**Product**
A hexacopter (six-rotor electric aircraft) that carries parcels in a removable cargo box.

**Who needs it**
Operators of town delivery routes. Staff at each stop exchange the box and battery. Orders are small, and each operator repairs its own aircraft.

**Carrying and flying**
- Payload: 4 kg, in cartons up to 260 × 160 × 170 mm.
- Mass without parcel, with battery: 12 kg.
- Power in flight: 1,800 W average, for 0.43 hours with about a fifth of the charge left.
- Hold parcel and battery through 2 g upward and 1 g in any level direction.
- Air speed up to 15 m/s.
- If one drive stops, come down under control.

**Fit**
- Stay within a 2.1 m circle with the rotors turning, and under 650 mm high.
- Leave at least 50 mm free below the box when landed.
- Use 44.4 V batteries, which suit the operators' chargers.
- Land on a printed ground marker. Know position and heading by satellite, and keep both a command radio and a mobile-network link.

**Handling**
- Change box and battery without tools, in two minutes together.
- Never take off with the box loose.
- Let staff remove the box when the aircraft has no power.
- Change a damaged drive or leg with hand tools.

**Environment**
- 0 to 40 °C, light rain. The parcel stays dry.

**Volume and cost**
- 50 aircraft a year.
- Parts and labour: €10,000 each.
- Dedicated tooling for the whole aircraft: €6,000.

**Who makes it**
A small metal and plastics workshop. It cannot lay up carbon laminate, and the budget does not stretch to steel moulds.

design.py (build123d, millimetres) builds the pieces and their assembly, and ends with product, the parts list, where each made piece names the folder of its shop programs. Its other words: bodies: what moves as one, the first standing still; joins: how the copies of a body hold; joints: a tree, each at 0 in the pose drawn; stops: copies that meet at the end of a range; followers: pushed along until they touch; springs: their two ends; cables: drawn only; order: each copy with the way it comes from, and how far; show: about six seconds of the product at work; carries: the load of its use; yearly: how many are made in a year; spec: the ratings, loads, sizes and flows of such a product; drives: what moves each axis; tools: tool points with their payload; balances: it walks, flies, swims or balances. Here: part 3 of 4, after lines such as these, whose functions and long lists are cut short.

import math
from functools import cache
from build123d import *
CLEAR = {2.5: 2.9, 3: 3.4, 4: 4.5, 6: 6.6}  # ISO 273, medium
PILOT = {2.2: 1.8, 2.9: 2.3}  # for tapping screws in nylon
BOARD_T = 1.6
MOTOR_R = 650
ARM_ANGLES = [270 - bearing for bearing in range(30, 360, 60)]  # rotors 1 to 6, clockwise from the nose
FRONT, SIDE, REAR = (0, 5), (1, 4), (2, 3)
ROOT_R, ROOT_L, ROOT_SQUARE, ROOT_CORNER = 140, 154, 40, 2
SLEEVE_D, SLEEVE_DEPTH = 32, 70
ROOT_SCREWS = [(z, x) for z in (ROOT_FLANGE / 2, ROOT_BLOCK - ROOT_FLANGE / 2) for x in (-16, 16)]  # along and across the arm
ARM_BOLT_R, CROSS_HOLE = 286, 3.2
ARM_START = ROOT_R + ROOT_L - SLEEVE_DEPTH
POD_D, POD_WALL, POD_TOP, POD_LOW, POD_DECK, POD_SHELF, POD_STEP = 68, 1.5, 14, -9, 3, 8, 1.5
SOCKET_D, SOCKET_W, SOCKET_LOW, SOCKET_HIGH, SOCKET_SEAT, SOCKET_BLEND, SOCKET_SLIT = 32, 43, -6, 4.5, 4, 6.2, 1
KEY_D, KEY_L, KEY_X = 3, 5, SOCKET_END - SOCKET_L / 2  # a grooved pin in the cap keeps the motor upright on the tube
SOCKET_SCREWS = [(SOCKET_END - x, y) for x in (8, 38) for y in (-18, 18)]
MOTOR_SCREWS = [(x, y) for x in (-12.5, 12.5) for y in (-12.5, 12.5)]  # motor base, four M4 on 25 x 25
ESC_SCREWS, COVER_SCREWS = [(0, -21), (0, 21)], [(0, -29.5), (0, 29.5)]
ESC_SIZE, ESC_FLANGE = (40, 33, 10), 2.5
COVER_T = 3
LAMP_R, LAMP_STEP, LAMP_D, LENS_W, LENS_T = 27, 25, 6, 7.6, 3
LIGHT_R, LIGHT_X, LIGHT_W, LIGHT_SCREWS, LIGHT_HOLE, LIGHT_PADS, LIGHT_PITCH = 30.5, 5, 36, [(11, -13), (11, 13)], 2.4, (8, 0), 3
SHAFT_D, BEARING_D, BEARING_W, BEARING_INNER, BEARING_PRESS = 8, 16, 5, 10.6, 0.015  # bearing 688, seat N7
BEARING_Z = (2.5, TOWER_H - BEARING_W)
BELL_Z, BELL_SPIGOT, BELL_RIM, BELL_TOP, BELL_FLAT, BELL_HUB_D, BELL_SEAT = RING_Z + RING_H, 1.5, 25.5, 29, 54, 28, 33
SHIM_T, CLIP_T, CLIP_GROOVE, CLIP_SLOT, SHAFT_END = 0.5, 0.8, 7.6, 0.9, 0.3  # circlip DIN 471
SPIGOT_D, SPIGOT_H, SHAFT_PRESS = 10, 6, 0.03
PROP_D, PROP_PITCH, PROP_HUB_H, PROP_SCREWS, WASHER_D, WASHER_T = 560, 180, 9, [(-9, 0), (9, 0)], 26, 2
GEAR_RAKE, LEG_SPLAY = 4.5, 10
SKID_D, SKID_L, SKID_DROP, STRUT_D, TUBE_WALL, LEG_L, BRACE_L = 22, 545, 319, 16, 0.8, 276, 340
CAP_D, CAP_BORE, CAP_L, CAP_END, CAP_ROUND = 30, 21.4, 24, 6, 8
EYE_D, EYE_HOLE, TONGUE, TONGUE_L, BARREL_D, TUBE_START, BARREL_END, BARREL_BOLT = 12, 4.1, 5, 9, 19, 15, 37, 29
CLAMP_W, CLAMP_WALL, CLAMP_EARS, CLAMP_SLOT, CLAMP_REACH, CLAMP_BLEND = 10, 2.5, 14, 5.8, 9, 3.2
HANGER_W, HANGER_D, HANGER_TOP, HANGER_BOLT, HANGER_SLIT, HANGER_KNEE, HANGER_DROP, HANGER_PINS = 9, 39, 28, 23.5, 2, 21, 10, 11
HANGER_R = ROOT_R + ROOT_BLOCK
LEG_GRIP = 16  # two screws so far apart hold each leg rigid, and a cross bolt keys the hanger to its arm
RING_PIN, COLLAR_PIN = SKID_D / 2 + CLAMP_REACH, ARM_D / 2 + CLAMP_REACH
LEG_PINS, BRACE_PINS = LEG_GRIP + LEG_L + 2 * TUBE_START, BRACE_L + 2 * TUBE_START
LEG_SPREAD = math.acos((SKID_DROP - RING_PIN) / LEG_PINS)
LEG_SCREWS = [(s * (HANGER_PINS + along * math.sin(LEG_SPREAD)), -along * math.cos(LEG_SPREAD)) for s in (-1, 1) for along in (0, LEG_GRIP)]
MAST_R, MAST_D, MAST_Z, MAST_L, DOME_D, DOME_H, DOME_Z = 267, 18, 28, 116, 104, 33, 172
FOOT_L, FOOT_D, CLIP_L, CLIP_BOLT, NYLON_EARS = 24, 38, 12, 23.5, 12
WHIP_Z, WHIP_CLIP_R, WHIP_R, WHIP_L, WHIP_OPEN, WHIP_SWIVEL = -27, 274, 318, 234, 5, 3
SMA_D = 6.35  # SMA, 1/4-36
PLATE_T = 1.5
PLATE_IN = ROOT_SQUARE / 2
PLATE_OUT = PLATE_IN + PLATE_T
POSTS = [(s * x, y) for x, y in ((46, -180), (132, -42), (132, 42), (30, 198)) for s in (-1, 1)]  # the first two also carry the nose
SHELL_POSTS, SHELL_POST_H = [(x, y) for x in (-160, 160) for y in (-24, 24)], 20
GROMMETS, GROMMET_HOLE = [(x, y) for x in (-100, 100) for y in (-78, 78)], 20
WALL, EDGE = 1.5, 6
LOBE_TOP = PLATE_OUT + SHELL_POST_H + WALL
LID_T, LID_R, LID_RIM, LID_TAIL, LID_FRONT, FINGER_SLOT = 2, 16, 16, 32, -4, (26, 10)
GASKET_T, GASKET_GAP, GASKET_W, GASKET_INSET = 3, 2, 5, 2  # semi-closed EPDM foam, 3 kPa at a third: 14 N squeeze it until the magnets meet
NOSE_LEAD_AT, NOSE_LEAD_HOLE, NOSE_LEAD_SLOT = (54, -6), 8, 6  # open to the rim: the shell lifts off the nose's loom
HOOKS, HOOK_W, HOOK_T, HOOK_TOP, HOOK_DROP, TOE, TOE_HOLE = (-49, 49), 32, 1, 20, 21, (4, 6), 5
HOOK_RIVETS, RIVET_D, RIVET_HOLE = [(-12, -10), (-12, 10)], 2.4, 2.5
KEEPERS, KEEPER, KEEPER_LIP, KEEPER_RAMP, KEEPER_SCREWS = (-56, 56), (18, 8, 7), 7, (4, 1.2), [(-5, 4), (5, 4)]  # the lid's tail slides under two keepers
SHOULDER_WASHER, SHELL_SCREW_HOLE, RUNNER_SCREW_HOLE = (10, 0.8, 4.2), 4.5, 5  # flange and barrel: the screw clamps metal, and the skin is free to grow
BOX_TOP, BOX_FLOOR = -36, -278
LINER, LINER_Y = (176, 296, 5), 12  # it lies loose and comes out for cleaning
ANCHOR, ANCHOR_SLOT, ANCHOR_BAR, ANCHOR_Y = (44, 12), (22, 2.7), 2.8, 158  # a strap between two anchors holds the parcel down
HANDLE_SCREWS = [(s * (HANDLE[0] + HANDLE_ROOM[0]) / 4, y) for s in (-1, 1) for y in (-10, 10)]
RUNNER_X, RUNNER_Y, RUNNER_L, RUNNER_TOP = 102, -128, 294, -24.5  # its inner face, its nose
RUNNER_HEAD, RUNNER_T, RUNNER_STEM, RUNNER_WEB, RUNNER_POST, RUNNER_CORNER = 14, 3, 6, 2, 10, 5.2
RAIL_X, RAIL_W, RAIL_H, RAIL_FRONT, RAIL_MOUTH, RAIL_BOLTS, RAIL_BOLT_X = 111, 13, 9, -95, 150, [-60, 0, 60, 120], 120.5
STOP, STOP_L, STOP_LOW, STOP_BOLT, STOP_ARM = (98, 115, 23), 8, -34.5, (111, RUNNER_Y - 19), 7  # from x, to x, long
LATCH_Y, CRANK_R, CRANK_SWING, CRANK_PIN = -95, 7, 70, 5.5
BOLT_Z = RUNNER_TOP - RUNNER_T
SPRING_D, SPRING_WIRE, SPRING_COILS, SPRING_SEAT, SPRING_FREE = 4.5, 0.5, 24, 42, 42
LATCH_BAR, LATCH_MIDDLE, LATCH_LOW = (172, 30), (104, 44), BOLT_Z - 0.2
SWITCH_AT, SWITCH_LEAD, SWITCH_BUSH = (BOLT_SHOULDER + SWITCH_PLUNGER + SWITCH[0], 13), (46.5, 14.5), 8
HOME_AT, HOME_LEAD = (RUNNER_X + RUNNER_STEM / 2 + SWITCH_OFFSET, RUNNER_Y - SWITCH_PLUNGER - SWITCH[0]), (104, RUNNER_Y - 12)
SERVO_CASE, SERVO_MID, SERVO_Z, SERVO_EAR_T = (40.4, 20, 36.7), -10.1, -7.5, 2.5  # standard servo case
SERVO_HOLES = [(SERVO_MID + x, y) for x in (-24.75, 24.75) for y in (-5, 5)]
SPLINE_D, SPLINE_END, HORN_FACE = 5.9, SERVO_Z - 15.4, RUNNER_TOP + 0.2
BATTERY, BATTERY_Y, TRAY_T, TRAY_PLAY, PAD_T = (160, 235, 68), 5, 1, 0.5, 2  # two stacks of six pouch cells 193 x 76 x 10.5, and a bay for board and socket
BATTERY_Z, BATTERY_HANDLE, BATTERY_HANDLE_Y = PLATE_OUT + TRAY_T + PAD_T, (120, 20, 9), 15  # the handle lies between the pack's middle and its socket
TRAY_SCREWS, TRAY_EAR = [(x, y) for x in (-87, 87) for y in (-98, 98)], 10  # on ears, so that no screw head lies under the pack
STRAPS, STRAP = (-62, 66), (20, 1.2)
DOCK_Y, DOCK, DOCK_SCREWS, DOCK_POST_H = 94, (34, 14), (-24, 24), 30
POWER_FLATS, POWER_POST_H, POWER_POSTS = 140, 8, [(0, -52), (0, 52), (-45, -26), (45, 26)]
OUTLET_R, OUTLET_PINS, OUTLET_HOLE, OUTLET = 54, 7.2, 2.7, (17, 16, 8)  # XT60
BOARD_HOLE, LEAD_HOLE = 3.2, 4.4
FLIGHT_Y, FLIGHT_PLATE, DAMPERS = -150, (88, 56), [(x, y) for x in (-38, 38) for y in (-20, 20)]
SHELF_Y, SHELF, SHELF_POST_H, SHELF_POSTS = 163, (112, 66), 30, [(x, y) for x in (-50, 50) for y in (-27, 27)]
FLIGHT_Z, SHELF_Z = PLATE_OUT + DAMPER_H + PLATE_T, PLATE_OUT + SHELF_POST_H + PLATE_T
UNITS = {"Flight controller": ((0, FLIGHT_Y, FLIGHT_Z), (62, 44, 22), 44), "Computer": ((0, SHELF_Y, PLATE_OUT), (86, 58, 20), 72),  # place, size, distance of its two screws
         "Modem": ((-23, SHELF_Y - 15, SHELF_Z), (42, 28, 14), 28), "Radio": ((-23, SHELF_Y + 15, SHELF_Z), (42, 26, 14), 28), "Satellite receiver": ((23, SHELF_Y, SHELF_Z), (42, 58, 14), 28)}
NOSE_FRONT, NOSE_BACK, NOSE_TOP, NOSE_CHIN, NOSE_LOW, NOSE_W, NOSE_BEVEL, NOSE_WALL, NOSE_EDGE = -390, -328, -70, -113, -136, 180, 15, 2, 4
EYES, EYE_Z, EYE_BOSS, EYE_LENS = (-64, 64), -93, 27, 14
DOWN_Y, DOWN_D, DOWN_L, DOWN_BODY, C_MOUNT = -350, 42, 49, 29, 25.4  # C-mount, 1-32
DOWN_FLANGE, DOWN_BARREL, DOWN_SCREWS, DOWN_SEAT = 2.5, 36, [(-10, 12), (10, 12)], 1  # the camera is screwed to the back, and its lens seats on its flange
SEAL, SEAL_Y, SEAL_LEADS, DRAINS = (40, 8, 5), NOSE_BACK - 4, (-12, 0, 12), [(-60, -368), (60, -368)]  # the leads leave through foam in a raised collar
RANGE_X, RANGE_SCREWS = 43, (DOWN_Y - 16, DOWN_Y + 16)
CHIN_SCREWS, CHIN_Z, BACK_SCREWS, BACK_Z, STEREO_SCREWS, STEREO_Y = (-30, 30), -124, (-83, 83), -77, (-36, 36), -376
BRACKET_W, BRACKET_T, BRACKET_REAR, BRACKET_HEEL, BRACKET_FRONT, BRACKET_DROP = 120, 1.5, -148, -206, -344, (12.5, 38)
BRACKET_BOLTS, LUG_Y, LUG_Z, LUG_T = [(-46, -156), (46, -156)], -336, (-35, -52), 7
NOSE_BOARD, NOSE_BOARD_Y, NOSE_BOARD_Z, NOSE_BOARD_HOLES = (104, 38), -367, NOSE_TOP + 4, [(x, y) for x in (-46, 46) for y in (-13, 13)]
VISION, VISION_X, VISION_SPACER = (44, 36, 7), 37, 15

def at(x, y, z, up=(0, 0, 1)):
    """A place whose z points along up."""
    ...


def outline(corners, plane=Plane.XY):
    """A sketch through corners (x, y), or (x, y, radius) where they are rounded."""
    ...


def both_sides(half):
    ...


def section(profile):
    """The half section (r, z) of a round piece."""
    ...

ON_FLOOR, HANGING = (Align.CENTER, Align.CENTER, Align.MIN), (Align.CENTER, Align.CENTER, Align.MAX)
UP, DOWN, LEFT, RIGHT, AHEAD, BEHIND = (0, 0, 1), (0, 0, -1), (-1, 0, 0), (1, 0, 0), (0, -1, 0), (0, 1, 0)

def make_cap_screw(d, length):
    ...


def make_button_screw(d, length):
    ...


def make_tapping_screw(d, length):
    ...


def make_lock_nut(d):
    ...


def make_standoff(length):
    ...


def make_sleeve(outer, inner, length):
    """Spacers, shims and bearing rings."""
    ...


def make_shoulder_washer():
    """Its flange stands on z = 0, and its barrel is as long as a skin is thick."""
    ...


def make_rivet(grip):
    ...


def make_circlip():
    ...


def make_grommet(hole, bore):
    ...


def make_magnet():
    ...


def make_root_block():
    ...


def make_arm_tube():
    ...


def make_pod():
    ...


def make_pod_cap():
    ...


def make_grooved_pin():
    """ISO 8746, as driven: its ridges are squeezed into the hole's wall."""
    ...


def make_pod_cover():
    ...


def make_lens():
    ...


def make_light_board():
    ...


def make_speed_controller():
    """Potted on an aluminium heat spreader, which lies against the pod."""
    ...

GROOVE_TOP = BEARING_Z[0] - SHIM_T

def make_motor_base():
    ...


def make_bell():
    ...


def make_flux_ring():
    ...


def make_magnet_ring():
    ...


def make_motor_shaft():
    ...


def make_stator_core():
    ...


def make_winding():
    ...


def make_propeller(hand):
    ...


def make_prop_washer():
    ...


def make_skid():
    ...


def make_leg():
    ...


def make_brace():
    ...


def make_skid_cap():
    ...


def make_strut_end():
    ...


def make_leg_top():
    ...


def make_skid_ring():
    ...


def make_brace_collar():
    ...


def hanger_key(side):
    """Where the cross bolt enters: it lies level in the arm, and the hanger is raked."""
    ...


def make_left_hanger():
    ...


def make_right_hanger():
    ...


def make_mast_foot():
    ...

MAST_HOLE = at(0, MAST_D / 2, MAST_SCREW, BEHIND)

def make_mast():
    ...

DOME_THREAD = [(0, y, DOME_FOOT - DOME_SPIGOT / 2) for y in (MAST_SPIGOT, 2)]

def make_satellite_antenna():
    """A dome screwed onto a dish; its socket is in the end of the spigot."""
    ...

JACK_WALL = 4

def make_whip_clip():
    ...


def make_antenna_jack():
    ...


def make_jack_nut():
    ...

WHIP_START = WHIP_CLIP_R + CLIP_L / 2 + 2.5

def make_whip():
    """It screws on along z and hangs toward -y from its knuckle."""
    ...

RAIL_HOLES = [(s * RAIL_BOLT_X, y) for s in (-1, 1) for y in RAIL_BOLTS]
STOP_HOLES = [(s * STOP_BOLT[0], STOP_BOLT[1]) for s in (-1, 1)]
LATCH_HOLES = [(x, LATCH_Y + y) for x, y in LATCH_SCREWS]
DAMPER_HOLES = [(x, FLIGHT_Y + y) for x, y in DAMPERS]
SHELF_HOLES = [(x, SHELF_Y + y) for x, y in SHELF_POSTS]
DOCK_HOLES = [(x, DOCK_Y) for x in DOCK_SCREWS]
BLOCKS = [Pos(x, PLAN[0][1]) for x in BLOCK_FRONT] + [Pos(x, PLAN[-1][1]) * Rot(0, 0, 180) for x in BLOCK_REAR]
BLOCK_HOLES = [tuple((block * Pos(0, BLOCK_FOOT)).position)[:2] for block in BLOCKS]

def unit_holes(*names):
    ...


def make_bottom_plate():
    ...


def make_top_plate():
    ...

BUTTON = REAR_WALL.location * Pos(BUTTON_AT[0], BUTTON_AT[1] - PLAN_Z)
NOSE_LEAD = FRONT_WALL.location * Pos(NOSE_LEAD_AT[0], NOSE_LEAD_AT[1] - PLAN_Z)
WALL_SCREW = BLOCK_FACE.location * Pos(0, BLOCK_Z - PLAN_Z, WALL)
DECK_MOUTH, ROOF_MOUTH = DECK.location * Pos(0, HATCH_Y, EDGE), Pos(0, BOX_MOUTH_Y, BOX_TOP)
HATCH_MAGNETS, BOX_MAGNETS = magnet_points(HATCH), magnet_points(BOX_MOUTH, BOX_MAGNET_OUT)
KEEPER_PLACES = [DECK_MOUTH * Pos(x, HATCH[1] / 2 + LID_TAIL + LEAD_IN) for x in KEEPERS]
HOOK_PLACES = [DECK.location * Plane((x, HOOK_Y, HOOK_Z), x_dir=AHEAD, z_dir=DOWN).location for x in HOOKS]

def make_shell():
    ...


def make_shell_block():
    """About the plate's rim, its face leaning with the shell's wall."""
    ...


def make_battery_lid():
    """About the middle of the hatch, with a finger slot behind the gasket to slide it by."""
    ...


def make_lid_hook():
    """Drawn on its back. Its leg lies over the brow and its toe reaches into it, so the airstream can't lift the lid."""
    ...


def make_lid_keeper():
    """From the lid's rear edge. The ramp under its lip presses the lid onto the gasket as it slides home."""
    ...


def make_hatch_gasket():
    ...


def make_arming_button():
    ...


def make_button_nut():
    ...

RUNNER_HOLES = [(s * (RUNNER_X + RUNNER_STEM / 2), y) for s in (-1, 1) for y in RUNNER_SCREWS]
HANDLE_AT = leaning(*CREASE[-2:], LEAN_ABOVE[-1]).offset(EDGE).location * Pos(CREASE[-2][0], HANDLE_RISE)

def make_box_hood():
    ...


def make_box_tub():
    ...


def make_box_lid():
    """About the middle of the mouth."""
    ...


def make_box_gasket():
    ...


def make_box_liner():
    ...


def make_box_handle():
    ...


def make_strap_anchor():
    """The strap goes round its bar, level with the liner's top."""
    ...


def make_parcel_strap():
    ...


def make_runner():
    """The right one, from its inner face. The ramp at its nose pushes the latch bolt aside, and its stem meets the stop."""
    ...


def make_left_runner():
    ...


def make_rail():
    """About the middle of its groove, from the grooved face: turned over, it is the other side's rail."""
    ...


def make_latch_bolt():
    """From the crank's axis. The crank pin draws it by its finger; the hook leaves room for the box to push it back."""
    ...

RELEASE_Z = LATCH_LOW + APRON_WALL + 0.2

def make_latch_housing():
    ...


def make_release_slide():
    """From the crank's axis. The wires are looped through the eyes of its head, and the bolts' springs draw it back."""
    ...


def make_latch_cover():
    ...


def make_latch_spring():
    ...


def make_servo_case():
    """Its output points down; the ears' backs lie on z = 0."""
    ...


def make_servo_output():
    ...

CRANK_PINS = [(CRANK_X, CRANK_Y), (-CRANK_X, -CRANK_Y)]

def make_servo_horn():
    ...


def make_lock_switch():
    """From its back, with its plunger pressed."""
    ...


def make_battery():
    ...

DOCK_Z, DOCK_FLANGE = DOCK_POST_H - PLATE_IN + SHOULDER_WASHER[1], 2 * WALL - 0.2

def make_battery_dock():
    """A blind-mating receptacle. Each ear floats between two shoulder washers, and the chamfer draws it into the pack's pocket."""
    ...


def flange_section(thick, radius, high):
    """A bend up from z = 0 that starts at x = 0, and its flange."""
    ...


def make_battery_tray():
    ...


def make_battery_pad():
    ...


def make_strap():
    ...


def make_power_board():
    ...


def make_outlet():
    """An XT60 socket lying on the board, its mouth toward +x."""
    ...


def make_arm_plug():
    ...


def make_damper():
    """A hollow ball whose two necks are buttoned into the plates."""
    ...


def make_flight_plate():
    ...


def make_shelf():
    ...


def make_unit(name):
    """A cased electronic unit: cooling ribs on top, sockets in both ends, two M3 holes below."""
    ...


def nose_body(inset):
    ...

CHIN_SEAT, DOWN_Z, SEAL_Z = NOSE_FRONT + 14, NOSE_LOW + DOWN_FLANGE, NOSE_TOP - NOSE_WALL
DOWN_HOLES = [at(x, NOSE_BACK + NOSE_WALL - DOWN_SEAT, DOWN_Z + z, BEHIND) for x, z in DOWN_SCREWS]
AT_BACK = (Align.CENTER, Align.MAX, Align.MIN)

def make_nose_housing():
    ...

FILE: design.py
@cache
def make_nose_back():
    with BuildPart() as back:
        extrude(nose_body(0).faces().sort_by(Axis.Y)[-1], NOSE_WALL, dir=BEHIND)
        with Locations(*[at(x, CHIN_SEAT + 3, CHIN_Z, AHEAD) for x in CHIN_SCREWS]):
            Cylinder(3.5, NOSE_BACK - CHIN_SEAT - 3, align=HANGING)
            Hole(PILOT[2.9] / 2, 10)
        with Locations(*[at(x, NOSE_BACK, BACK_Z, BEHIND) for x in BACK_SCREWS]):
            Hole(1.6, 3)
        with Locations((0, NOSE_BACK + NOSE_WALL, SEAL_Z)):  # closes the collar
            Box(SEAL[0] + 2 * NOSE_WALL, NOSE_WALL, SEAL[2], align=AT_BACK)
        with Locations((0, NOSE_BACK, DOWN_Z + DOWN_SCREWS[0][1])):  # the landing camera's pad
            Box(DOWN_BODY, NOSE_BACK - DOWN_Y - DOWN_BODY / 2, 14, align=(Align.CENTER, Align.MAX, Align.CENTER))
        with Locations(*[place * Pos(0, 0, DOWN_SEAT) for place in DOWN_HOLES]):
            CounterBoreHole(CLEAR[3] / 2, 3.2, DOWN_SEAT, 12)
    return back.part


@cache
def make_lead_seal():
    """Slit to each lead's hole, and a millimetre too deep for its collar: the back squeezes it shut."""
    with BuildPart() as seal:
        with BuildSketch():
            with Locations((0, 0.5)):
                Rectangle(SEAL[0], SEAL[1] + 1)
            with Locations(*[(x, 0) for x in SEAL_LEADS]):
                Circle(1.3, mode=Mode.SUBTRACT)
                Rectangle(0.5, SEAL[1], align=(Align.CENTER, Align.MIN), mode=Mode.SUBTRACT)
        extrude(amount=SEAL[2])
    return seal.part


def bracket_flange():
    """One side truss: y along the boom, and the drop below the web's top. It runs back past all six screws."""
    heel, toe = BRACKET_DROP
    rim = [(BRACKET_REAR, 2 * BRACKET_T), (BRACKET_REAR, heel, 3), (BRACKET_HEEL, heel, 20), (BRACKET_FRONT + 22, toe, 6), (BRACKET_FRONT, toe, 4), (BRACKET_FRONT, 2 * BRACKET_T)]
    holes = [[(-320, 8), (-292, 8), (-320, 30)], [(-286, 10), (-262, 19.5), (-310, 30)], [(-278, 8), (-232, 8), (-255, 17)]]
    with BuildSketch() as sketch:
        add(outline(rim))
        for corners in holes:
            add(outline([(*c, 1.5) for c in corners]), mode=Mode.SUBTRACT)
        with Locations(*[(LUG_Y, -z - PLATE_OUT) for z in LUG_Z]):
            Circle(CLEAR[3] / 2, mode=Mode.SUBTRACT)
    return sketch.sketch


def bracket_web():
    half = BRACKET_W / 2 - 2 * BRACKET_T
    with BuildSketch() as sketch:
        add(outline(both_sides([(half, BRACKET_FRONT), (half, BRACKET_REAR)])))
        for corners in ([(-38, -218), (38, -218), (0, -268)], [(-38, -332), (38, -332), (0, -282)], [(-46, -232), (-46, -318), (-11, -275)], [(46, -232), (46, -318), (11, -275)]):
            add(outline([(*c, 3) for c in corners]), mode=Mode.SUBTRACT)
        with Locations(*BRACKET_BOLTS, *POSTS[:2], *BLOCK_HOLES[:2]):
            Circle(CLEAR[3] / 2, mode=Mode.SUBTRACT)
    return sketch.sketch


@cache
def make_nose_bracket():
    """Drawn on its back: the web's top lies on z = 0 and the trusses stand up."""
    with BuildPart() as bracket:
        extrude(bracket_web(), BRACKET_T)
        for side in (-1, 1):
            bend = Location((side * (BRACKET_W / 2 - 2 * BRACKET_T), (BRACKET_REAR + BRACKET_FRONT) / 2, 0), (0, 0, 90 - 90 * side))
            extrude(bend * flange_section(BRACKET_T, BRACKET_T, 2 * BRACKET_T + 0.5), (BRACKET_REAR - BRACKET_FRONT) / 2, both=True)
            extrude(Plane.YZ.offset(side * BRACKET_W / 2) * bracket_flange(), BRACKET_T, dir=(-side, 0, 0))
    return bracket.part


@cache
def make_stereo_camera():
    """Looks along z from the front of its board."""
    with BuildPart() as camera:
        with BuildSketch():
            RectangleRounded(152, 22, 2)
            with Locations(*[(x, 0) for x in STEREO_SCREWS]):
                Circle(1.6, mode=Mode.SUBTRACT)
        extrude(amount=-BOARD_T)
        with Locations(*[(x, 0) for x in EYES]):
            Box(17, 17, 8, align=ON_FLOOR)
            Cylinder(EYE_LENS / 2, STEREO_Y - NOSE_FRONT + 5, align=ON_FLOOR)  # M12 lenses
        with Locations(*[(x, 0, STEREO_Y - NOSE_FRONT + 5) for x in EYES]):
            Cone(2.5, 5.5, 1.5, align=HANGING, mode=Mode.SUBTRACT)
    return camera.part


@cache
def make_landing_camera():
    with BuildPart() as camera:
        Box(DOWN_BODY, DOWN_BODY, DOWN_BODY, align=ON_FLOOR)
        fillet(camera.edges().filter_by(Axis.Z), 1.5)
        Hole(C_MOUNT / 2, 6)
        with Locations(*[at(x, DOWN_BODY / 2, z, BEHIND) for x, z in DOWN_SCREWS]):
            Hole(3 / 2, 5)
    return camera.part


@cache
def make_landing_lens():
    """From the housing's underside; its shoulder lies inside, on the camera's flange."""
    r = DOWN_D / 2
    with BuildPart() as lens:
        revolve(section([(0, DOWN_FLANGE + 4), (C_MOUNT / 2, DOWN_FLANGE + 4), (C_MOUNT / 2, DOWN_FLANGE), (DOWN_BARREL / 2, DOWN_FLANGE), (DOWN_BARREL / 2, -12), (r - 1.5, -13), (r - 1.5, -30), (r - 2.5, -31), (r - 2.5, -34), (r, -37), (r, -DOWN_L),
                         (r - 2.5, -DOWN_L), (r - 5, 4 - DOWN_L), (r - 12, 2.5 - DOWN_L), (0, 2 - DOWN_L)]), Axis.Z)
    return lens.part


@cache
def make_range_sensor():
    with BuildPart() as sensor:
        with BuildSketch():
            RectangleRounded(15, 24, 3)
        extrude(amount=-18)
        with BuildSketch():
            SlotOverall(40, 9, rotation=90)
            with Locations(*[(0, y - DOWN_Y) for y in RANGE_SCREWS]):
                Circle(1.6, mode=Mode.SUBTRACT)
        extrude(amount=-2)
        with Locations((0, -5.5, -18), (0, 5.5, -18)):
            Hole(4.5, 1)
    return sensor.part


@cache
def make_nose_board():
    with BuildPart() as board:
        with BuildSketch():
            Rectangle(*NOSE_BOARD)
            with Locations(*NOSE_BOARD_HOLES):
                Circle(BOARD_HOLE / 2, mode=Mode.SUBTRACT)
        extrude(amount=BOARD_T)
    return board.part


@cache
def make_vision_module():
    long, wide, high = VISION
    with BuildPart() as module:
        with BuildSketch():
            RectangleRounded(long, wide, 3)
            with Locations(*[(x - VISION_X, y) for x, y in NOSE_BOARD_HOLES if x > 0]):
                Circle(1.6, mode=Mode.SUBTRACT)
        extrude(amount=3)
        with Locations(*[(x, 0, 3) for x in range(-20, 4, 4)]):
            Box(1.5, wide - 6, high - 3, align=ON_FLOOR)
    return module.part


def each(frames, *places):
    return [frame * place for frame in frames for place in places]


def spots(points, z, up=UP):
    return [at(x, y, z, up) for x, y in points]


def along_arm(r):
    """z runs out along the arm, y points up."""
    return Plane.YZ.offset(r).location


def across(x, y=0, z=0):
    """The seat of a cross bolt's head (x > 0) or nut (x < 0)."""
    return at(x, y, z, RIGHT if x > 0 else LEFT)


def toward(start, end, pin=RIGHT):
    return Plane(start, x_dir=pin, z_dir=Vector(end) - Vector(start)).location


LEG = Pos(HANGER_R, 0, -HANGER_KNEE) * Rot(0, -LEG_SPLAY, 0) * Pos(-TONGUE / 2, 0, -HANGER_DROP)  # in the plane of two legs, between their top pins
RAKE = Rot(-GEAR_RAKE, 0, 0)
ARM_Z = CAP_D / 2 - CAP_ROUND * (1 - 1 / math.cos(math.radians(GEAR_RAKE))) - (RAKE * LEG * Pos(0, SKID_L / 2 + CAP_END - CAP_ROUND, -SKID_DROP)).position.Z
BODY = Pos(0, 0, round(ARM_Z, 1))
ARMS = [BODY * Rot(0, 0, angle) for angle in ARM_ANGLES]
HUBS = each(ARMS, Pos(MOTOR_R, 0, 0))
MOTORS = each(HUBS, Pos(0, 0, POD_TOP))
BELLS = each(MOTORS, Rot(0, 0, 90))
ROOTS = each(ARMS, along_arm(ROOT_R))
SIDE_ARMS, FRONT_ARMS = [ARMS[k] for k in SIDE], [ARMS[k] for k in FRONT]
GEARS = [BODY * RAKE * Rot(0, 0, ARM_ANGLES[k]) for k in SIDE]
LEGS = each(GEARS, LEG)
HANGERS, FEET, CLIPS = each(GEARS, along_arm(HANGER_R)), each(SIDE_ARMS, along_arm(MAST_R)), each(FRONT_ARMS, along_arm(WHIP_CLIP_R))
JACKS = each(CLIPS, Pos(0, WHIP_Z, CLIP_L / 2 - JACK_WALL))

RING_Y = HANGER_PINS + LEG_PINS * math.sin(LEG_SPREAD)
SKID_AT = (LEG * Pos(0, 0, -SKID_DROP)).position
COLLAR_R = SKID_AT.X + math.sqrt((BRACE_PINS + RING_PIN) ** 2 - (SKID_AT.Z + COLLAR_PIN) ** 2)
BRACE_WAY = toward(SKID_AT, (COLLAR_R, 0, -COLLAR_PIN), BEHIND) * Rot(0, 0, -90)
SKIDS = each(LEGS, Pos(0, 0, -SKID_DROP) * Plane.XZ.location)
RINGS = each(GEARS, *[LEG * Pos(0, s * RING_Y, -SKID_DROP) * Plane.XZ.location for s in (-1, 1)], BRACE_WAY * Plane.XZ.location)
COLLARS = each(GEARS, along_arm(COLLAR_R) * Rot(0, 0, 180))
LEG_STARTS = each(LEGS, *[toward((0, s * HANGER_PINS, 0), (0, s * RING_Y, RING_PIN - SKID_DROP)) for s in (-1, 1)])
BRACE_STARTS = each(GEARS, BRACE_WAY * Pos(0, 0, RING_PIN))
LEG_TOPS = each(LEG_STARTS, Pos(0, 0, LEG_GRIP))
STRUT_ENDS = each(LEG_STARTS, Location((0, 0, LEG_PINS), (180, 0, 0))) + each(BRACE_STARTS, Pos(), Location((0, 0, BRACE_PINS), (180, 0, 90)))

HANGER_KEYS = [hanger * hanger_key(side) for hanger, side in zip(HANGERS, (-1, 1))]

LATCH = BODY * Pos(0, LATCH_Y, 0)
BOLTS = each([LATCH], Rot(0, 0, 0), Rot(0, 0, 180))
POWER_Z = POWER_POST_H - PLATE_IN
OUTLETS = each(ARMS, Pos(OUTLET_R, 0, POWER_Z + BOARD_T))
MASTS = [BODY * Pos(s * MAST_R, 0, 0) for s in (-1, 1)]
RAILS = [BODY * Pos(s * RAIL_X, 0, -PLATE_OUT - RAIL_H / 2) * Rot(0, 90 - 90 * s, 0) for s in (-1, 1)]
BOX_INSIDE = BODY * Pos(0, LINER_Y, BOX_FLOOR + WALL)
MAGNETS = [BODY * place * Pos(x, y, GASKET_GAP) for place, points in ((DECK_MOUTH, HATCH_MAGNETS), (ROOF_MOUTH, BOX_MAGNETS)) for x, y in points]  # where each pair meets
WALL_SCREWS = [BODY * block * WALL_SCREW for block in BLOCKS]
NOSE_BOARD_AT = BODY * Pos(0, NOSE_BOARD_Y, NOSE_BOARD_Z)
BOARD_HOLES, VISION_HOLES = NOSE_BOARD_HOLES[:2], NOSE_BOARD_HOLES[2:]
WASHER_H = SHOULDER_WASHER[1]


def on_body(points, z, up=UP):
    return each([BODY], *spots(points, z, up))


def root_screws(side):
    return each(ROOTS, *[at(x, side * PLATE_OUT, z, (0, side, 0)) for z, x in ROOT_SCREWS])


def unit_screws(name):
    return on_body(unit_holes(name), UNITS[name][0][2] - PLATE_T, DOWN)


if __name__ == "__main__":
    assembly = Compound(children=[
        BODY * Pos(0, 0, -PLATE_OUT) * make_bottom_plate(),  # Bottom plate-1
        BODY * Pos(0, 0, PLATE_IN) * make_top_plate(),  # Top plate-1
        *[p * make_standoff(ROOT_SQUARE) for p in on_body(POSTS, -PLATE_IN)],  # Frame post
        *[p * make_button_screw(3, 8) for p in on_body(POSTS[:2], -PLATE_OUT - BRACKET_T, DOWN) + on_body(POSTS[2:], -PLATE_OUT, DOWN) + on_body(POSTS, PLATE_OUT)],  # Frame post screw
        *[p * make_grommet(GROMMET_HOLE, 15) for p in on_body(GROMMETS, PLATE_OUT)],  # Grommet
        *[p * make_root_block() for p in ROOTS],  # Root block
        *[p * make_button_screw(4, 8) for p in root_screws(-1) + root_screws(1)],  # Root screw
        *[p * make_arm_tube() for p in each(ARMS, along_arm(ARM_START))],  # Arm tube
        *[p * make_cap_screw(3, 40) for p in each(ROOTS, across(SLEEVE_D / 2, 0, ARM_BOLT_R - ROOT_R))],  # Arm bolt
        *[p * make_lock_nut(3) for p in each(ROOTS, across(-SLEEVE_D / 2, 0, ARM_BOLT_R - ROOT_R))],  # Arm nut

        *[p * make_pod() for p in HUBS],  # Pod
        *[p * make_pod_cap() for p in HUBS],  # Pod cap
        *[p * make_grooved_pin() for p in each(HUBS, Pos(KEY_X, 0, SOCKET_D / 2))],  # Pod pin
        *[p * make_cap_screw(3, 10) for p in each(HUBS, *spots(SOCKET_SCREWS, SOCKET_SEAT))],  # Pod cap screw
        *[p * make_speed_controller() for p in each(HUBS, Pos(0, 0, POD_SHELF))],  # Speed controller
        *[p * make_cap_screw(3, 8) for p in each(HUBS, *spots(ESC_SCREWS, POD_SHELF - ESC_FLANGE, DOWN))],  # Controller screw
        *[p * make_pod_cover() for p in each(HUBS, Pos(0, 0, POD_LOW))],  # Pod cover
        *[p * make_button_screw(3, 8) for p in each(HUBS, *spots(COVER_SCREWS, POD_LOW - COVER_T, DOWN))],  # Pod cover screw
        *[HUBS[k] * Pos(0, 0, POD_LOW) * make_lens() for k in FRONT],  # Red lens
        *[HUBS[k] * Pos(0, 0, POD_LOW) * make_lens() for k in sorted(SIDE + REAR)],  # Green lens
        *[HUBS[k] * Location((0, 0, POD_LOW + LENS_T + BOARD_T), (180, 0, 0)) * make_light_board() for k in FRONT],  # Red light board
        *[HUBS[k] * Location((0, 0, POD_LOW + LENS_T + BOARD_T), (180, 0, 0)) * make_light_board() for k in sorted(SIDE + REAR)],  # Green light board
        *[p * make_tapping_screw(2.2, 6.5) for p in each(HUBS, *spots(LIGHT_SCREWS, POD_LOW + LENS_T + BOARD_T))],  # Light board screw

        *[p * make_motor_base() for p in MOTORS],  # Motor base
        *[p * make_button_screw(4, 8) for p in each(MOTORS, *spots(MOTOR_SCREWS, -POD_DECK, DOWN))],  # Motor screw
        *[p * make_stator_core() for p in MOTORS],  # Stator core
        *[p * make_winding() for p in MOTORS],  # Stator winding
        *[p * make_sleeve(BEARING_D, BEARING_INNER + 0.4, BEARING_W) for p in each(MOTORS, *[Pos(0, 0, z) for z in BEARING_Z])],  # Bearing outer ring
        *[p * make_sleeve(BEARING_INNER, SHAFT_D, BEARING_W) for p in each(MOTORS, *[Pos(0, 0, z) for z in BEARING_Z])],  # Bearing inner ring
        *[p * make_motor_shaft() for p in MOTORS],  # Motor shaft
        *[p * make_sleeve(SPIGOT_D, SHAFT_D + 0.1, SHIM_T) for p in each(MOTORS, Pos(0, 0, GROOVE_TOP))],  # Shim
        *[p * make_circlip() for p in each(MOTORS, Pos(0, 0, GROOVE_TOP - CLIP_T))],  # Circlip
        *[p * make_bell() for p in BELLS],  # Bell
        *[p * make_flux_ring() for p in MOTORS],  # Flux ring
        *[p * make_magnet_ring() for p in MOTORS],  # Magnet ring
        *[p * make_propeller(1) for p in each(BELLS[::2], Pos(0, 0, BELL_SEAT))],  # Propeller CCW
        *[p * make_propeller(-1) for p in each(BELLS[1::2], Pos(0, 0, BELL_SEAT))],  # Propeller CW
        *[p * make_prop_washer() for p in each(BELLS, Pos(0, 0, BELL_SEAT + PROP_HUB_H))],  # Propeller washer
        *[p * make_cap_screw(3, 20) for p in each(BELLS, *spots(PROP_SCREWS, BELL_SEAT + PROP_HUB_H + WASHER_T))],  # Propeller screw

        HANGERS[0] * make_left_hanger(),  # Left hanger-1
        HANGERS[1] * make_right_hanger(),  # Right hanger-1
        *[p * make_cap_screw(3, 45) for p in HANGER_KEYS],  # Hanger bolt
        *[p * make_lock_nut(3) for p in each(HANGER_KEYS, at(0, 0, -HANGER_D, DOWN))],  # Hanger nut
        *[p * make_cap_screw(3, 12) for p in each(HANGERS, across(CLAMP_EARS / 2, HANGER_BOLT, HANGER_W / 2))],  # Hanger screw
        *[p * make_button_screw(4, 10) for p in each(LEGS, *[across(-TONGUE / 2, y, z) for y, z in LEG_SCREWS])],  # Leg screw
        *[p * make_leg() for p in each(LEG_TOPS, Pos(0, 0, TUBE_START))],  # Leg
        *[p * make_leg_top() for p in LEG_TOPS],  # Leg top
        *[p * make_brace() for p in each(BRACE_STARTS, Pos(0, 0, TUBE_START))],  # Brace
        *[p * make_strut_end() for p in STRUT_ENDS],  # Strut end
        *[p * make_button_screw(3, 25) for p in each(STRUT_ENDS + LEG_TOPS, across(BARREL_D / 2, 0, BARREL_BOLT))],  # Strut bolt
        *[p * make_lock_nut(3) for p in each(STRUT_ENDS + LEG_TOPS, across(-BARREL_D / 2, 0, BARREL_BOLT))],  # Strut nut
        *[p * make_skid() for p in each(SKIDS, Pos(0, 0, -SKID_L / 2))],  # Skid
        *[p * make_skid_cap() for p in each(SKIDS, at(0, 0, SKID_L / 2), at(0, 0, -SKID_L / 2, DOWN))],  # Skid cap
        *[p * make_skid_ring() for p in RINGS],  # Skid ring
        *[p * make_brace_collar() for p in COLLARS],  # Brace collar
        *[p * make_button_screw(4, 20) for p in each(RINGS, across(CLAMP_EARS / 2, RING_PIN)) + each(COLLARS, across(CLAMP_EARS / 2, COLLAR_PIN))],  # Ring bolt
        *[p * make_lock_nut(4) for p in each(RINGS, across(-CLAMP_EARS / 2, RING_PIN)) + each(COLLARS, across(-CLAMP_EARS / 2, COLLAR_PIN))],  # Ring nut

        *[p * make_mast_foot() for p in FEET],  # Mast foot
        *[p * make_mast() for p in each(MASTS, Pos(0, 0, MAST_Z))],  # Mast
        *[p * make_satellite_antenna() for p in each(MASTS, Pos(0, 0, DOME_Z))],  # Satellite antenna
        *[p * make_button_screw(3, 6) for p in each(MASTS, Pos(0, 0, MAST_Z) * MAST_HOLE)],  # Antenna screw
        *[p * make_whip_clip() for p in CLIPS],  # Whip clip
        *[p * make_button_screw(3, 20) for p in each(FEET, across(NYLON_EARS / 2, -CLIP_BOLT)) + each(CLIPS, across(NYLON_EARS / 2, CLIP_BOLT))],  # Clip bolt
        *[p * make_lock_nut(3) for p in each(FEET, across(-NYLON_EARS / 2, -CLIP_BOLT)) + each(CLIPS, across(-NYLON_EARS / 2, CLIP_BOLT))],  # Clip nut
        *[p * make_antenna_jack() for p in JACKS],  # Antenna jack
        *[p * make_jack_nut() for p in each(JACKS, Pos(0, 0, JACK_WALL))],  # Jack nut
        *[p * Location((0, WHIP_Z, WHIP_START - WHIP_CLIP_R), (0, 0, s * WHIP_SWIVEL)) * make_whip() for p, s in zip(CLIPS, (-1, 1))],  # Whip antenna

        *[p * make_standoff(POWER_POST_H) for p in on_body(POWER_POSTS, -PLATE_IN)],  # Power board post
        BODY * Pos(0, 0, POWER_Z) * make_power_board(),  # Power board-1
        *[p * make_button_screw(3, 5) for p in on_body(POWER_POSTS, -PLATE_OUT, DOWN) + on_body(POWER_POSTS, POWER_Z + BOARD_T)],  # Power board screw
        *[p * make_outlet() for p in OUTLETS],  # Arm outlet
        *[p * make_arm_plug() for p in each(OUTLETS, Pos(OUTLET[0] - 2, 0, 0))],  # Arm plug
        *[p * make_standoff(DOCK_POST_H) for p in on_body(DOCK_HOLES, -PLATE_IN)],  # Dock post
        BODY * Pos(0, DOCK_Y, DOCK_Z) * make_battery_dock(),  # Battery dock-1
        *[p * make_shoulder_washer() for p in on_body(DOCK_HOLES, DOCK_Z, DOWN) + on_body(DOCK_HOLES, DOCK_Z + 2 * WALL)],  # Dock washer
        *[p * make_button_screw(3, 12) for p in on_body(DOCK_HOLES, -PLATE_OUT, DOWN) + on_body(DOCK_HOLES, DOCK_Z + 2 * WALL + WASHER_H)],  # Dock screw
        BODY * Pos(0, 0, PLATE_OUT) * make_battery_tray(),  # Battery tray-1
        *[p * make_button_screw(3, 8) for p in on_body(TRAY_SCREWS, PLATE_OUT + TRAY_T)],  # Tray bolt
        *[p * make_lock_nut(3) for p in on_body(TRAY_SCREWS, PLATE_IN, DOWN)],  # Tray nut
        BODY * Pos(0, 0, PLATE_OUT + TRAY_T) * make_battery_pad(),  # Battery pad-1
        BODY * Pos(0, BATTERY_Y, BATTERY_Z) * make_battery(),  # Battery-1
        *[BODY * Pos(0, y, PLATE_IN) * make_strap() for y in STRAPS],  # Battery strap
        *[p * make_damper() for p in on_body(DAMPER_HOLES, PLATE_OUT)],  # Damper
        BODY * Pos(0, FLIGHT_Y, FLIGHT_Z - PLATE_T) * make_flight_plate(),  # Flight controller plate-1
        BODY * Pos(UNITS["Flight controller"][0]) * make_unit("Flight controller"),  # Flight controller-1
        *[p * make_standoff(SHELF_POST_H) for p in on_body(SHELF_HOLES, PLATE_OUT)],  # Shelf post
        *[p * make_button_screw(3, 6) for p in on_body(SHELF_HOLES, PLATE_IN, DOWN) + on_body(SHELF_HOLES, SHELF_Z)],  # Shelf screw
        BODY * Pos(0, SHELF_Y, SHELF_Z - PLATE_T) * make_shelf(),  # Shelf-1
        BODY * Pos(UNITS["Computer"][0]) * make_unit("Computer"),  # Computer-1
        BODY * Pos(UNITS["Modem"][0]) * make_unit("Modem"),  # Modem-1
        BODY * Pos(UNITS["Radio"][0]) * make_unit("Radio"),  # Radio-1
        BODY * Pos(UNITS["Satellite receiver"][0]) * make_unit("Satellite receiver"),  # Satellite receiver-1
        *[p * make_button_screw(3, 6) for name in UNITS for p in unit_screws(name)],  # Unit screw

        BODY * make_shell(),  # Shell-1
        *[p * make_standoff(SHELL_POST_H) for p in on_body(SHELL_POSTS, PLATE_OUT)],  # Shell post
        *[p * make_shoulder_washer() for p in on_body(SHELL_POSTS, LOBE_TOP)],  # Shell washer
        *[p * make_button_screw(3, 8) for p in on_body(SHELL_POSTS, PLATE_IN, DOWN) + on_body(SHELL_POSTS, LOBE_TOP + WASHER_H)],  # Shell screw
        *[BODY * p * make_shell_block() for p in BLOCKS],  # Shell block
        *[p * make_tapping_screw(2.9, 9.5) for p in on_body(BLOCK_HOLES[:2], -PLATE_OUT - BRACKET_T, DOWN) + on_body(BLOCK_HOLES[2:], -PLATE_OUT, DOWN) + WALL_SCREWS],  # Shell block screw
        BODY * DECK_MOUTH * make_hatch_gasket(),  # Hatch gasket-1
        BODY * DECK_MOUTH * Pos(0, 0, GASKET_GAP) * make_battery_lid(),  # Battery lid-1
        *[BODY * p * make_lid_hook() for p in HOOK_PLACES],  # Lid hook
        *[BODY * p * make_rivet(HOOK_T + LID_T) for p in each(HOOK_PLACES, *spots(HOOK_RIVETS, 0, DOWN))],  # Hook rivet
        *[BODY * p * make_lid_keeper() for p in KEEPER_PLACES],  # Lid keeper
        *[BODY * p * make_tapping_screw(2.2, 6.5) for p in each(KEEPER_PLACES, *spots(KEEPER_SCREWS, -WALL, DOWN))],  # Keeper screw
        *[p * make_magnet() for p in MAGNETS],  # Lid magnet
        *[p * make_magnet() for p in each(MAGNETS, Pos(0, 0, -GASKET_GAP))],  # Rim magnet
        BODY * BUTTON * make_arming_button(),  # Arming button-1
        BODY * BUTTON * at(0, 0, -WALL, DOWN) * make_button_nut(),  # Button nut-1
        BODY * NOSE_LEAD * make_grommet(NOSE_LEAD_HOLE, 5),  # Nose grommet-1

        BODY * Location((0, 0, -PLATE_OUT), (0, 180, 0)) * make_nose_bracket(),  # Nose bracket-1
        *[p * make_button_screw(3, 8) for p in on_body(BRACKET_BOLTS, -PLATE_OUT - BRACKET_T, DOWN)],  # Bracket bolt
        *[p * make_lock_nut(3) for p in on_body(BRACKET_BOLTS, -PLATE_IN)],  # Bracket nut
        BODY * make_nose_housing(),  # Nose housing-1
        *[BODY * across(s * (BRACKET_W / 2 + LUG_T), LUG_Y, z) * make_button_screw(3, 16) for s in (-1, 1) for z in LUG_Z],  # Nose bolt
        *[BODY * at(s * (BRACKET_W / 2 - BRACKET_T), LUG_Y, z, (-s, 0, 0)) * make_lock_nut(3) for s in (-1, 1) for z in LUG_Z],  # Nose nut
        BODY * make_nose_back(),  # Nose back-1
        BODY * Pos(0, STEREO_Y, EYE_Z) * Plane.XZ.location * make_stereo_camera(),  # Stereo camera-1
        BODY * Pos(0, SEAL_Y, SEAL_Z) * make_lead_seal(),  # Lead seal-1
        BODY * Pos(0, DOWN_Y, DOWN_Z) * make_landing_camera(),  # Landing camera-1
        *[BODY * p * make_button_screw(3, 12) for p in DOWN_HOLES],  # Camera screw
        BODY * Pos(0, DOWN_Y, NOSE_LOW) * make_landing_lens(),  # Landing lens-1
        BODY * Pos(RANGE_X, DOWN_Y, NOSE_LOW) * make_range_sensor(),  # Range sensor-1
        NOSE_BOARD_AT * make_nose_board(),  # Nose board-1
        *[p * make_sleeve(6, 3.2, VISION_SPACER) for p in each([NOSE_BOARD_AT], *spots(VISION_HOLES, BOARD_T))],  # Vision spacer
        NOSE_BOARD_AT * Pos(VISION_X, 0, BOARD_T + VISION_SPACER) * make_vision_module(),  # Vision module-1
        *[p * make_tapping_screw(2.9, 32) for p in each([NOSE_BOARD_AT], *spots(VISION_HOLES, BOARD_T + VISION_SPACER + 3))],  # Vision screw
        *[p * make_tapping_screw(2.9, 9.5) for p in each([NOSE_BOARD_AT], *spots(BOARD_HOLES, BOARD_T))],  # Nose board screw
        *[BODY * at(x, STEREO_Y + BOARD_T, EYE_Z, BEHIND) * make_tapping_screw(2.9, 9.5) for x in STEREO_SCREWS],  # Stereo screw
        *[BODY * at(RANGE_X, y, NOSE_LOW - 2, DOWN) * make_tapping_screw(2.9, 9.5) for y in RANGE_SCREWS],  # Range screw
        *[BODY * at(x, CHIN_SEAT, CHIN_Z, AHEAD) * make_tapping_screw(2.9, 9.5) for x in CHIN_SCREWS],  # Chin screw
        *[BODY * at(x, NOSE_BACK + NOSE_WALL, BACK_Z, BEHIND) * make_tapping_screw(2.9, 9.5) for x in BACK_SCREWS],  # Nose back screw

        *[p * make_rail() for p in RAILS],  # Rail
        *[p * make_button_screw(3, 16) for p in on_body(RAIL_HOLES, -PLATE_OUT - RAIL_H, DOWN) + on_body(STOP_HOLES, -PLATE_OUT - STOP_L, DOWN) + on_body(LATCH_HOLES, LATCH_LOW - PLATE_T, DOWN)],  # Cargo bolt
        *[p * make_lock_nut(3) for p in on_body(RAIL_HOLES + STOP_HOLES + LATCH_HOLES, -PLATE_IN)],  # Cargo nut
        LATCH * make_latch_housing(),  # Latch housing-1
        LATCH * Pos(0, 0, LATCH_LOW - PLATE_T) * make_latch_cover(),  # Latch cover-1
        *[p * make_latch_bolt() for p in each(BOLTS, Pos(0, 0, BOLT_Z))],  # Latch bolt
        *[p * make_latch_spring() for p in each(BOLTS, at(SPRING_SEAT, 0, BOLT_Z + RUNNER_T / 2, RIGHT))],  # Latch spring
        *[p * make_lock_switch() for p in each(BOLTS, Pos(*SWITCH_AT, LATCH_LOW))],  # Lock switch
        BODY * Location((*HOME_AT, STOP_LOW), (0, 0, -90)) * make_lock_switch(),  # Home switch-1
        LATCH * Pos(0, 0, RELEASE_Z) * make_release_slide(),  # Release slide-1
        LATCH * Pos(0, 0, SERVO_Z) * make_servo_case(),  # Servo case-1
        *[p * make_tapping_screw(2.9, 9.5) for p in each([LATCH], *spots(SERVO_HOLES, SERVO_Z))],  # Servo screw
        LATCH * Pos(0, 0, SPLINE_END) * make_servo_output(),  # Servo output-1
        LATCH * Pos(0, 0, HORN_FACE) * make_servo_horn(),  # Servo horn-1
        LATCH * at(0, 0, HORN_FACE, DOWN) * make_button_screw(3, 5),  # Horn screw-1
        *[p * make_cap_screw(3, 4) for p in each([LATCH], *spots(CRANK_PINS, HORN_FACE, DOWN))],  # Crank pin

        BODY * make_box_hood(),  # Box hood-1
        BODY * make_box_tub(),  # Box tub-1
        BOX_INSIDE * make_box_liner(),  # Box liner-1
        *[BOX_INSIDE * Pos(0, s * ANCHOR_Y) * make_strap_anchor() for s in (-1, 1)],  # Strap anchor
        BOX_INSIDE * make_parcel_strap(),  # Parcel strap-1
        BODY * HANDLE_AT * make_box_handle(),  # Box handle-1
        *[p * make_sleeve(9, 3.2, WASHER_H) for p in each([BODY * HANDLE_AT], *spots(HANDLE_SCREWS, -WALL, DOWN))],  # Handle washer
        *[p * make_tapping_screw(2.9, 9.5) for p in each([BODY * HANDLE_AT], *spots(HANDLE_SCREWS, -WALL - WASHER_H, DOWN))],  # Handle screw
        BODY * Pos(RUNNER_X, 0, BOX_TOP) * make_runner(),  # Runner-1
        BODY * Pos(-RUNNER_X, 0, BOX_TOP) * make_left_runner(),  # Left runner-1
        *[p * make_shoulder_washer() for p in on_body(RUNNER_HOLES, BOX_TOP - WALL, DOWN)],  # Runner washer
        *[p * make_button_screw(3, 12) for p in on_body(RUNNER_HOLES, BOX_TOP - WALL - WASHER_H, DOWN)],  # Runner screw
        BODY * ROOF_MOUTH * make_box_gasket(),  # Box gasket-1
        BODY * ROOF_MOUTH * Pos(0, 0, GASKET_GAP) * make_box_lid(),  # Box lid-1
    ])


def point(place, *xyz):
    return [round(v, 3) for v in (place * Pos(*xyz)).position]


def way(place, direction):
    return [round(v, 5) for v in (place * Pos(*direction)).position - place.position]


def copies(name, count=1, group=0, skip=0):
    """The names of one group of copies, where each group has count of them."""
    return [f"{name}-{skip + group * count + n + 1}" for n in range(count)]


def made(folder, material, finish, **more):
    return {"folder": folder, "material": material, "finish": finish, **more}


def bought(name, material, finish, grams, **more):
    return {"bought": name, "material": material, "finish": finish, "grams": grams, **more}


def thread(d, pitch, start, end, male=False):
    return {"male": male, "d": d, "pitch": pitch, "from": list(start), "to": list(end)}


def tapped(points, low, high):
    return [thread(3, 0.5, (x, y, low), (x, y, high)) for x, y in points]


def standoff(length):
    return bought(f"hexagon standoff M3 x {length}, female-female, 5.5 across flats, aluminium", AL, BLACK, round(0.056 * length, 2), threads=tapped([(0, 0)], 0, length / 2) + tapped([(0, 0)], length, length / 2))


def unit(name, sold_as, grams):
    return {name: bought(sold_as, AL, "dark grey paint", grams, threads=tapped([(s * UNITS[name][2] / 2, 0) for s in (-1, 1)], 0, 6))}


AL, TUBE_AL, SHEET_AL = "aluminium 6061-T6", "aluminium 7075-T6", "aluminium 5052-H32"
BLACK, NYLON, WHITE, ORANGE = "#1b1b1e anodised", "#1d1d20 plastic", "#eceef0 plastic", "#f04e1e plastic"
# Screws in tapped holes go in with threadlocker; at shell and box, which it would craze, they have a dry nylon patch instead
# Cross bolts through tubes work in shear: their lock nuts are run up only snug
FASTENERS = {
    "ISO7380 M3x5": ["Power board screw", "Horn screw"], "ISO7380 M3x6": ["Shelf screw", "Unit screw", "Antenna screw"], "ISO7380 M3x12": ["Camera screw", "Runner screw", "Dock screw"],
    "ISO7380 M3x8": ["Frame post screw", "Pod cover screw", "Tray bolt", "Shell screw", "Bracket bolt"], "ISO7380 M3x16": ["Nose bolt", "Cargo bolt"],
    "ISO7380 M3x20": ["Clip bolt"], "ISO7380 M3x25": ["Strut bolt"], "ISO7380 M4x8": ["Root screw", "Motor screw"], "ISO7380 M4x10": ["Leg screw"], "ISO7380 M4x20": ["Ring bolt"],
    "ISO4762 M3x4": ["Crank pin"], "ISO4762 M3x8": ["Controller screw"], "ISO4762 M3x10": ["Pod cap screw"], "ISO4762 M3x12": ["Hanger screw"], "ISO4762 M3x20": ["Propeller screw"], "ISO4762 M3x40": ["Arm bolt"], "ISO4762 M3x45": ["Hanger bolt"],
    "ISO10511 M3": ["Arm nut", "Hanger nut", "Strut nut", "Clip nut", "Tray nut", "Bracket nut", "Nose nut", "Cargo nut"], "ISO10511 M4": ["Ring nut"],
    "TAPPING 2.2x6.5": ["Light board screw", "Keeper screw"], "TAPPING 2.9x9.5": ["Nose board screw", "Stereo screw", "Range screw", "Chin screw", "Nose back screw", "Servo screw", "Shell block screw", "Handle screw"], "TAPPING 2.9x32": ["Vision screw"]}
STATOR, SERVO = "wound stator 6210, 24 slots, 0.2 mm laminations, 130 rpm/V, 44 V 25 A", "digital servo in a standard case, metal gears, 5 V, 2 N m"
PIECES = {
    "Bottom plate": made("bottom_plate", TUBE_AL, BLACK), "Top plate": made("top_plate", TUBE_AL, BLACK),
    "Root block": made("root_block", AL, BLACK), "Arm tube": made("arm_tube", TUBE_AL, BLACK),
    "Pod": made("pod", AL, BLACK), "Pod cap": made("pod_cap", AL, BLACK), "Pod cover": made("pod_cover", "PA12", NYLON),
    "Red lens": made("lens", "resin", "#ff3b30 plastic"), "Green lens": made("lens", "resin", "#2fe08a plastic"),
    "Red light board": made("red_light_board", "FR4", "black plastic"), "Green light board": made("green_light_board", "FR4", "black plastic"),

    "Motor base": made("motor_base", AL, "aluminium"), "Bell": made("bell", AL, "#77787c anodised"),
    "Flux ring": made("flux_ring", "mild steel S235", "blackened steel"), "Motor shaft": made("motor_shaft", "stainless steel 303", "stainless steel"),
    "Propeller washer": made("propeller_washer", AL, BLACK),
    "Left hanger": made("left_hanger", AL, BLACK), "Right hanger": made("right_hanger", AL, BLACK), "Leg top": made("leg_top", TUBE_AL, BLACK),
    "Leg": made("leg", TUBE_AL, BLACK), "Brace": made("brace", TUBE_AL, BLACK), "Skid": made("skid", TUBE_AL, BLACK),
    "Strut end": made("strut_end", AL, BLACK), "Skid ring": made("skid_ring", AL, BLACK), "Brace collar": made("brace_collar", AL, BLACK),
    "Mast foot": made("mast_foot", "PA12", NYLON), "Mast": made("mast", TUBE_AL, BLACK), "Whip clip": made("whip_clip", "PA12", NYLON),
    "Power board": made("power_board", "FR4", "green plastic"), "Battery tray": made("battery_tray", SHEET_AL, "aluminium"), "Battery pad": made("battery_pad", "foam", "black foam"),
    "Flight controller plate": made("flight_plate", TUBE_AL, BLACK), "Shelf": made("shelf", TUBE_AL, BLACK),
    "Shell": made("shell", "ASA", WHITE), "Shell block": made("shell_block", "PA12", NYLON),
    "Battery lid": made("battery_lid", "ASA", WHITE), "Hatch gasket": made("hatch_gasket", "foam", "black foam"), "Lid hook": made("lid_hook", SHEET_AL, "#8b8880 anodised"),
    "Lid keeper": made("lid_keeper", "PA12", WHITE), "Lead seal": made("lead_seal", "foam", "black foam"), "Release slide": made("release_slide", "PA12", NYLON),
    "Nose bracket": made("nose_bracket", SHEET_AL, BLACK), "Nose housing": made("nose_housing", "PA12", "#2c2c30 plastic"), "Nose back": made("nose_back", "PA12", "#2c2c30 plastic"),
    "Nose board": made("nose_board", "FR4", "black plastic"),
    "Rail": made("rail", "acetal (POM)", "black plastic"), "Latch housing": made("latch_housing", "PA12", NYLON), "Latch cover": made("latch_cover", TUBE_AL, BLACK),
    "Latch bolt": made("latch_bolt", "stainless steel 304", "stainless steel"), "Latch spring": made("latch_spring", "stainless steel 304", "stainless steel"),
    "Box hood": made("box_hood", "ASA", ORANGE), "Box tub": made("box_tub", "ASA", ORANGE), "Box lid": made("box_lid", "ASA", ORANGE),
    "Box gasket": made("box_gasket", "foam", "black foam"), "Box liner": made("box_liner", "foam", "grey foam"), "Runner": made("runner", AL, BLACK), "Left runner": made("left_runner", AL, BLACK),
    "Box handle": made("box_handle", "PA12", NYLON), "Strap anchor": made("strap_anchor", "ASA", NYLON),

    **{name: {"bought": size, "material": "stainless steel 304", "finish": "blackened steel"} for size, names in FASTENERS.items() for name in names},
    "Hook rivet": {"bought": "RIVET 2.4x3"}, "Lid magnet": {"bought": "MAGNET 6x2"}, "Rim magnet": {"bought": "MAGNET 6x2"},
    "Bearing outer ring": {"bought": "BEARING 688"}, "Bearing inner ring": {"bought": "BEARING 688"},
    "Frame post": standoff(ROOT_SQUARE), "Power board post": standoff(POWER_POST_H), "Shelf post": standoff(SHELF_POST_H), "Shell post": standoff(SHELL_POST_H), "Dock post": standoff(DOCK_POST_H),
    "Vision spacer": bought("aluminium round spacer M3 x 15, plain, outside 6", AL, BLACK, 0.82),
    **{name: bought("aluminium shoulder washer M3, flange 10 x 0.8, barrel 4.2 x 1.5", AL, "aluminium", 0.18) for name in ("Runner washer", "Shell washer", "Dock washer")},
    "Handle washer": bought("large or penny washer ISO7093 M3, 9 x 0.8, zinc steel", "mild steel S235", "zinc steel", 0.35),
    "Pod pin": bought("grooved pin 3 x 5, round head, steel, ISO 8746", "mild steel S235", "zinc steel", 0.45),
    "Shim": bought("shim ring 8 x 10 x 0.5", "stainless steel 304", "stainless steel", 0.11),
    "Circlip": bought("shaft circlip DIN 471 8 x 0.8, groove 7.6 x 0.9", "spring steel", "blackened steel", 0.24, flexible=True),
    "Grommet": bought("open grommet 20 x 15 for 1.5 mm sheet", "rubber", "black rubber", 1.2),
    "Nose grommet": bought("slit grommet 8 x 5 for 1.5 mm sheet", "rubber", "black rubber", 0.4),
    "Skid cap": bought("rubber tube end cap for 22 mm tube", "rubber", "black rubber", 10),
    "Stator core": bought(STATOR, "electrical steel M270-35A", "grey paint", 95), "Stator winding": bought(STATOR, "copper", "copper", 58),
    "Magnet ring": bought("rotor magnet ring, 28 poles, neodymium N45SH, 64.95 x 62.8 x 10.5", "steel", "nickel", 15.4),
    "Propeller CCW": bought("carbon propeller 22 x 7 inch, counter-clockwise", "carbon fibre", "#232326 plastic", 55),
    "Propeller CW": bought("carbon propeller 22 x 7 inch, clockwise", "carbon fibre", "#232326 plastic", 55),
    "Speed controller": bought("potted brushless speed controller, 12S 50 V, 40 A", AL, BLACK, 36),
    "Arm outlet": bought("XT60 socket for boards, right-angled, 60 A", "PA6", "yellow plastic", 4), "Arm plug": bought("XT60 cable plug, 60 A", "PA6", "yellow plastic", 3.5),
    "Battery": bought("lithium polymer battery 12S 44.4 V 22 Ah, 150 A, high-nickel cells, in a hard case with a handle, with protection board, fuse and thermistor", "ABS", "dark grey plastic", 4800),
    "Battery dock": bought("blind-mating anti-spark battery connector, floating, 60 V 150 A", "PA6", "black plastic", 24),
    "Battery strap": bought("hook-and-loop battery strap 20 x 550", "webbing", "black fabric", 12, flexible=True), "Parcel strap": bought("hook-and-loop cinch strap 20 x 1200", "webbing", "black fabric", 24, flexible=True),
    "Damper": bought("hollow silicone damping ball 14 x 10, necks 6 for 1.5 mm plates, Shore A30, 0.4 N/mm", "silicone", "blue rubber", 0.8),
    **unit("Flight controller", "flight controller with three inertial units, two barometers, a compass and two supply inputs, 5 V 2.5 W", 70),
    **unit("Computer", "mission computer, 12 V 10 W", 115), **unit("Modem", "cellular modem, USB, 5 V 2 W", 26), **unit("Radio", "command and telemetry radio 900 MHz, serial, 5 V 1 W", 22),
    **unit("Satellite receiver", "dual-antenna RTK satellite receiver, serial, MMCX sockets, 5 V 2 W", 42),
    "Satellite antenna": bought("multi-band satellite antenna, 104 mm dome, MMCX socket", "ASA", WHITE, 95, threads=[thread(3, 0.5, *DOME_THREAD)]),
    "Whip antenna": bought("whip antenna 235 mm with knuckle, SMA", "TPE", "black plastic", 24, threads=[thread(SMA_D, 0.706, (0, 0, 0), (0, 0, 5.5))]),
    "Antenna jack": bought("SMA bulkhead jack, 1/4-36", "brass C360", "gold", 3.5, threads=[thread(SMA_D, 0.706, (0, 0, 0), (0, 0, JACK_WALL + 8), True)]),
    "Jack nut": bought("nut 1/4-36 for SMA jack", "brass C360", "gold", 0.4, threads=[thread(SMA_D, 0.706, (0, 0, 0), (0, 0, 2))]),
    "Arming button": bought("panel push button 12 mm, latching, flush, 2 A", "stainless steel 304", "stainless steel", 7, threads=[thread(12, 0.75, (0, 0, 0), (0, 0, -12), True)]),
    "Button nut": bought("thin nut M12 x 0.75, 14 across flats", "brass C360", "nickel", 1.4, threads=[thread(12, 0.75, (0, 0, 0), (0, 0, 3))]),
    "Stereo camera": bought("stereo camera module, 128 mm base, M12 lenses, USB, 5 V 1.5 W", "FR4", "black plastic", 34),
    "Landing camera": bought("industrial camera 29 mm, C-mount, USB, 5 V 2 W", AL, BLACK, 42,
                             threads=[thread(C_MOUNT, 0.794, (0, 0, 0), (0, 0, 6)), *[thread(3, 0.5, (x, DOWN_BODY / 2, z), (x, DOWN_BODY / 2 - 5, z)) for x, z in DOWN_SCREWS]]),
    "Landing lens": bought("C-mount lens 4 mm", AL, BLACK, 75, threads=[thread(C_MOUNT, 0.794, (0, 0, DOWN_FLANGE), (0, 0, DOWN_FLANGE + 4), True)]),
    "Range sensor": bought("laser range sensor, 12 m, 5 V 0.6 W", "ABS", "black plastic", 9), "Vision module": bought("vision processor module with heat sink, 5 V 3 W", AL, BLACK, 22),
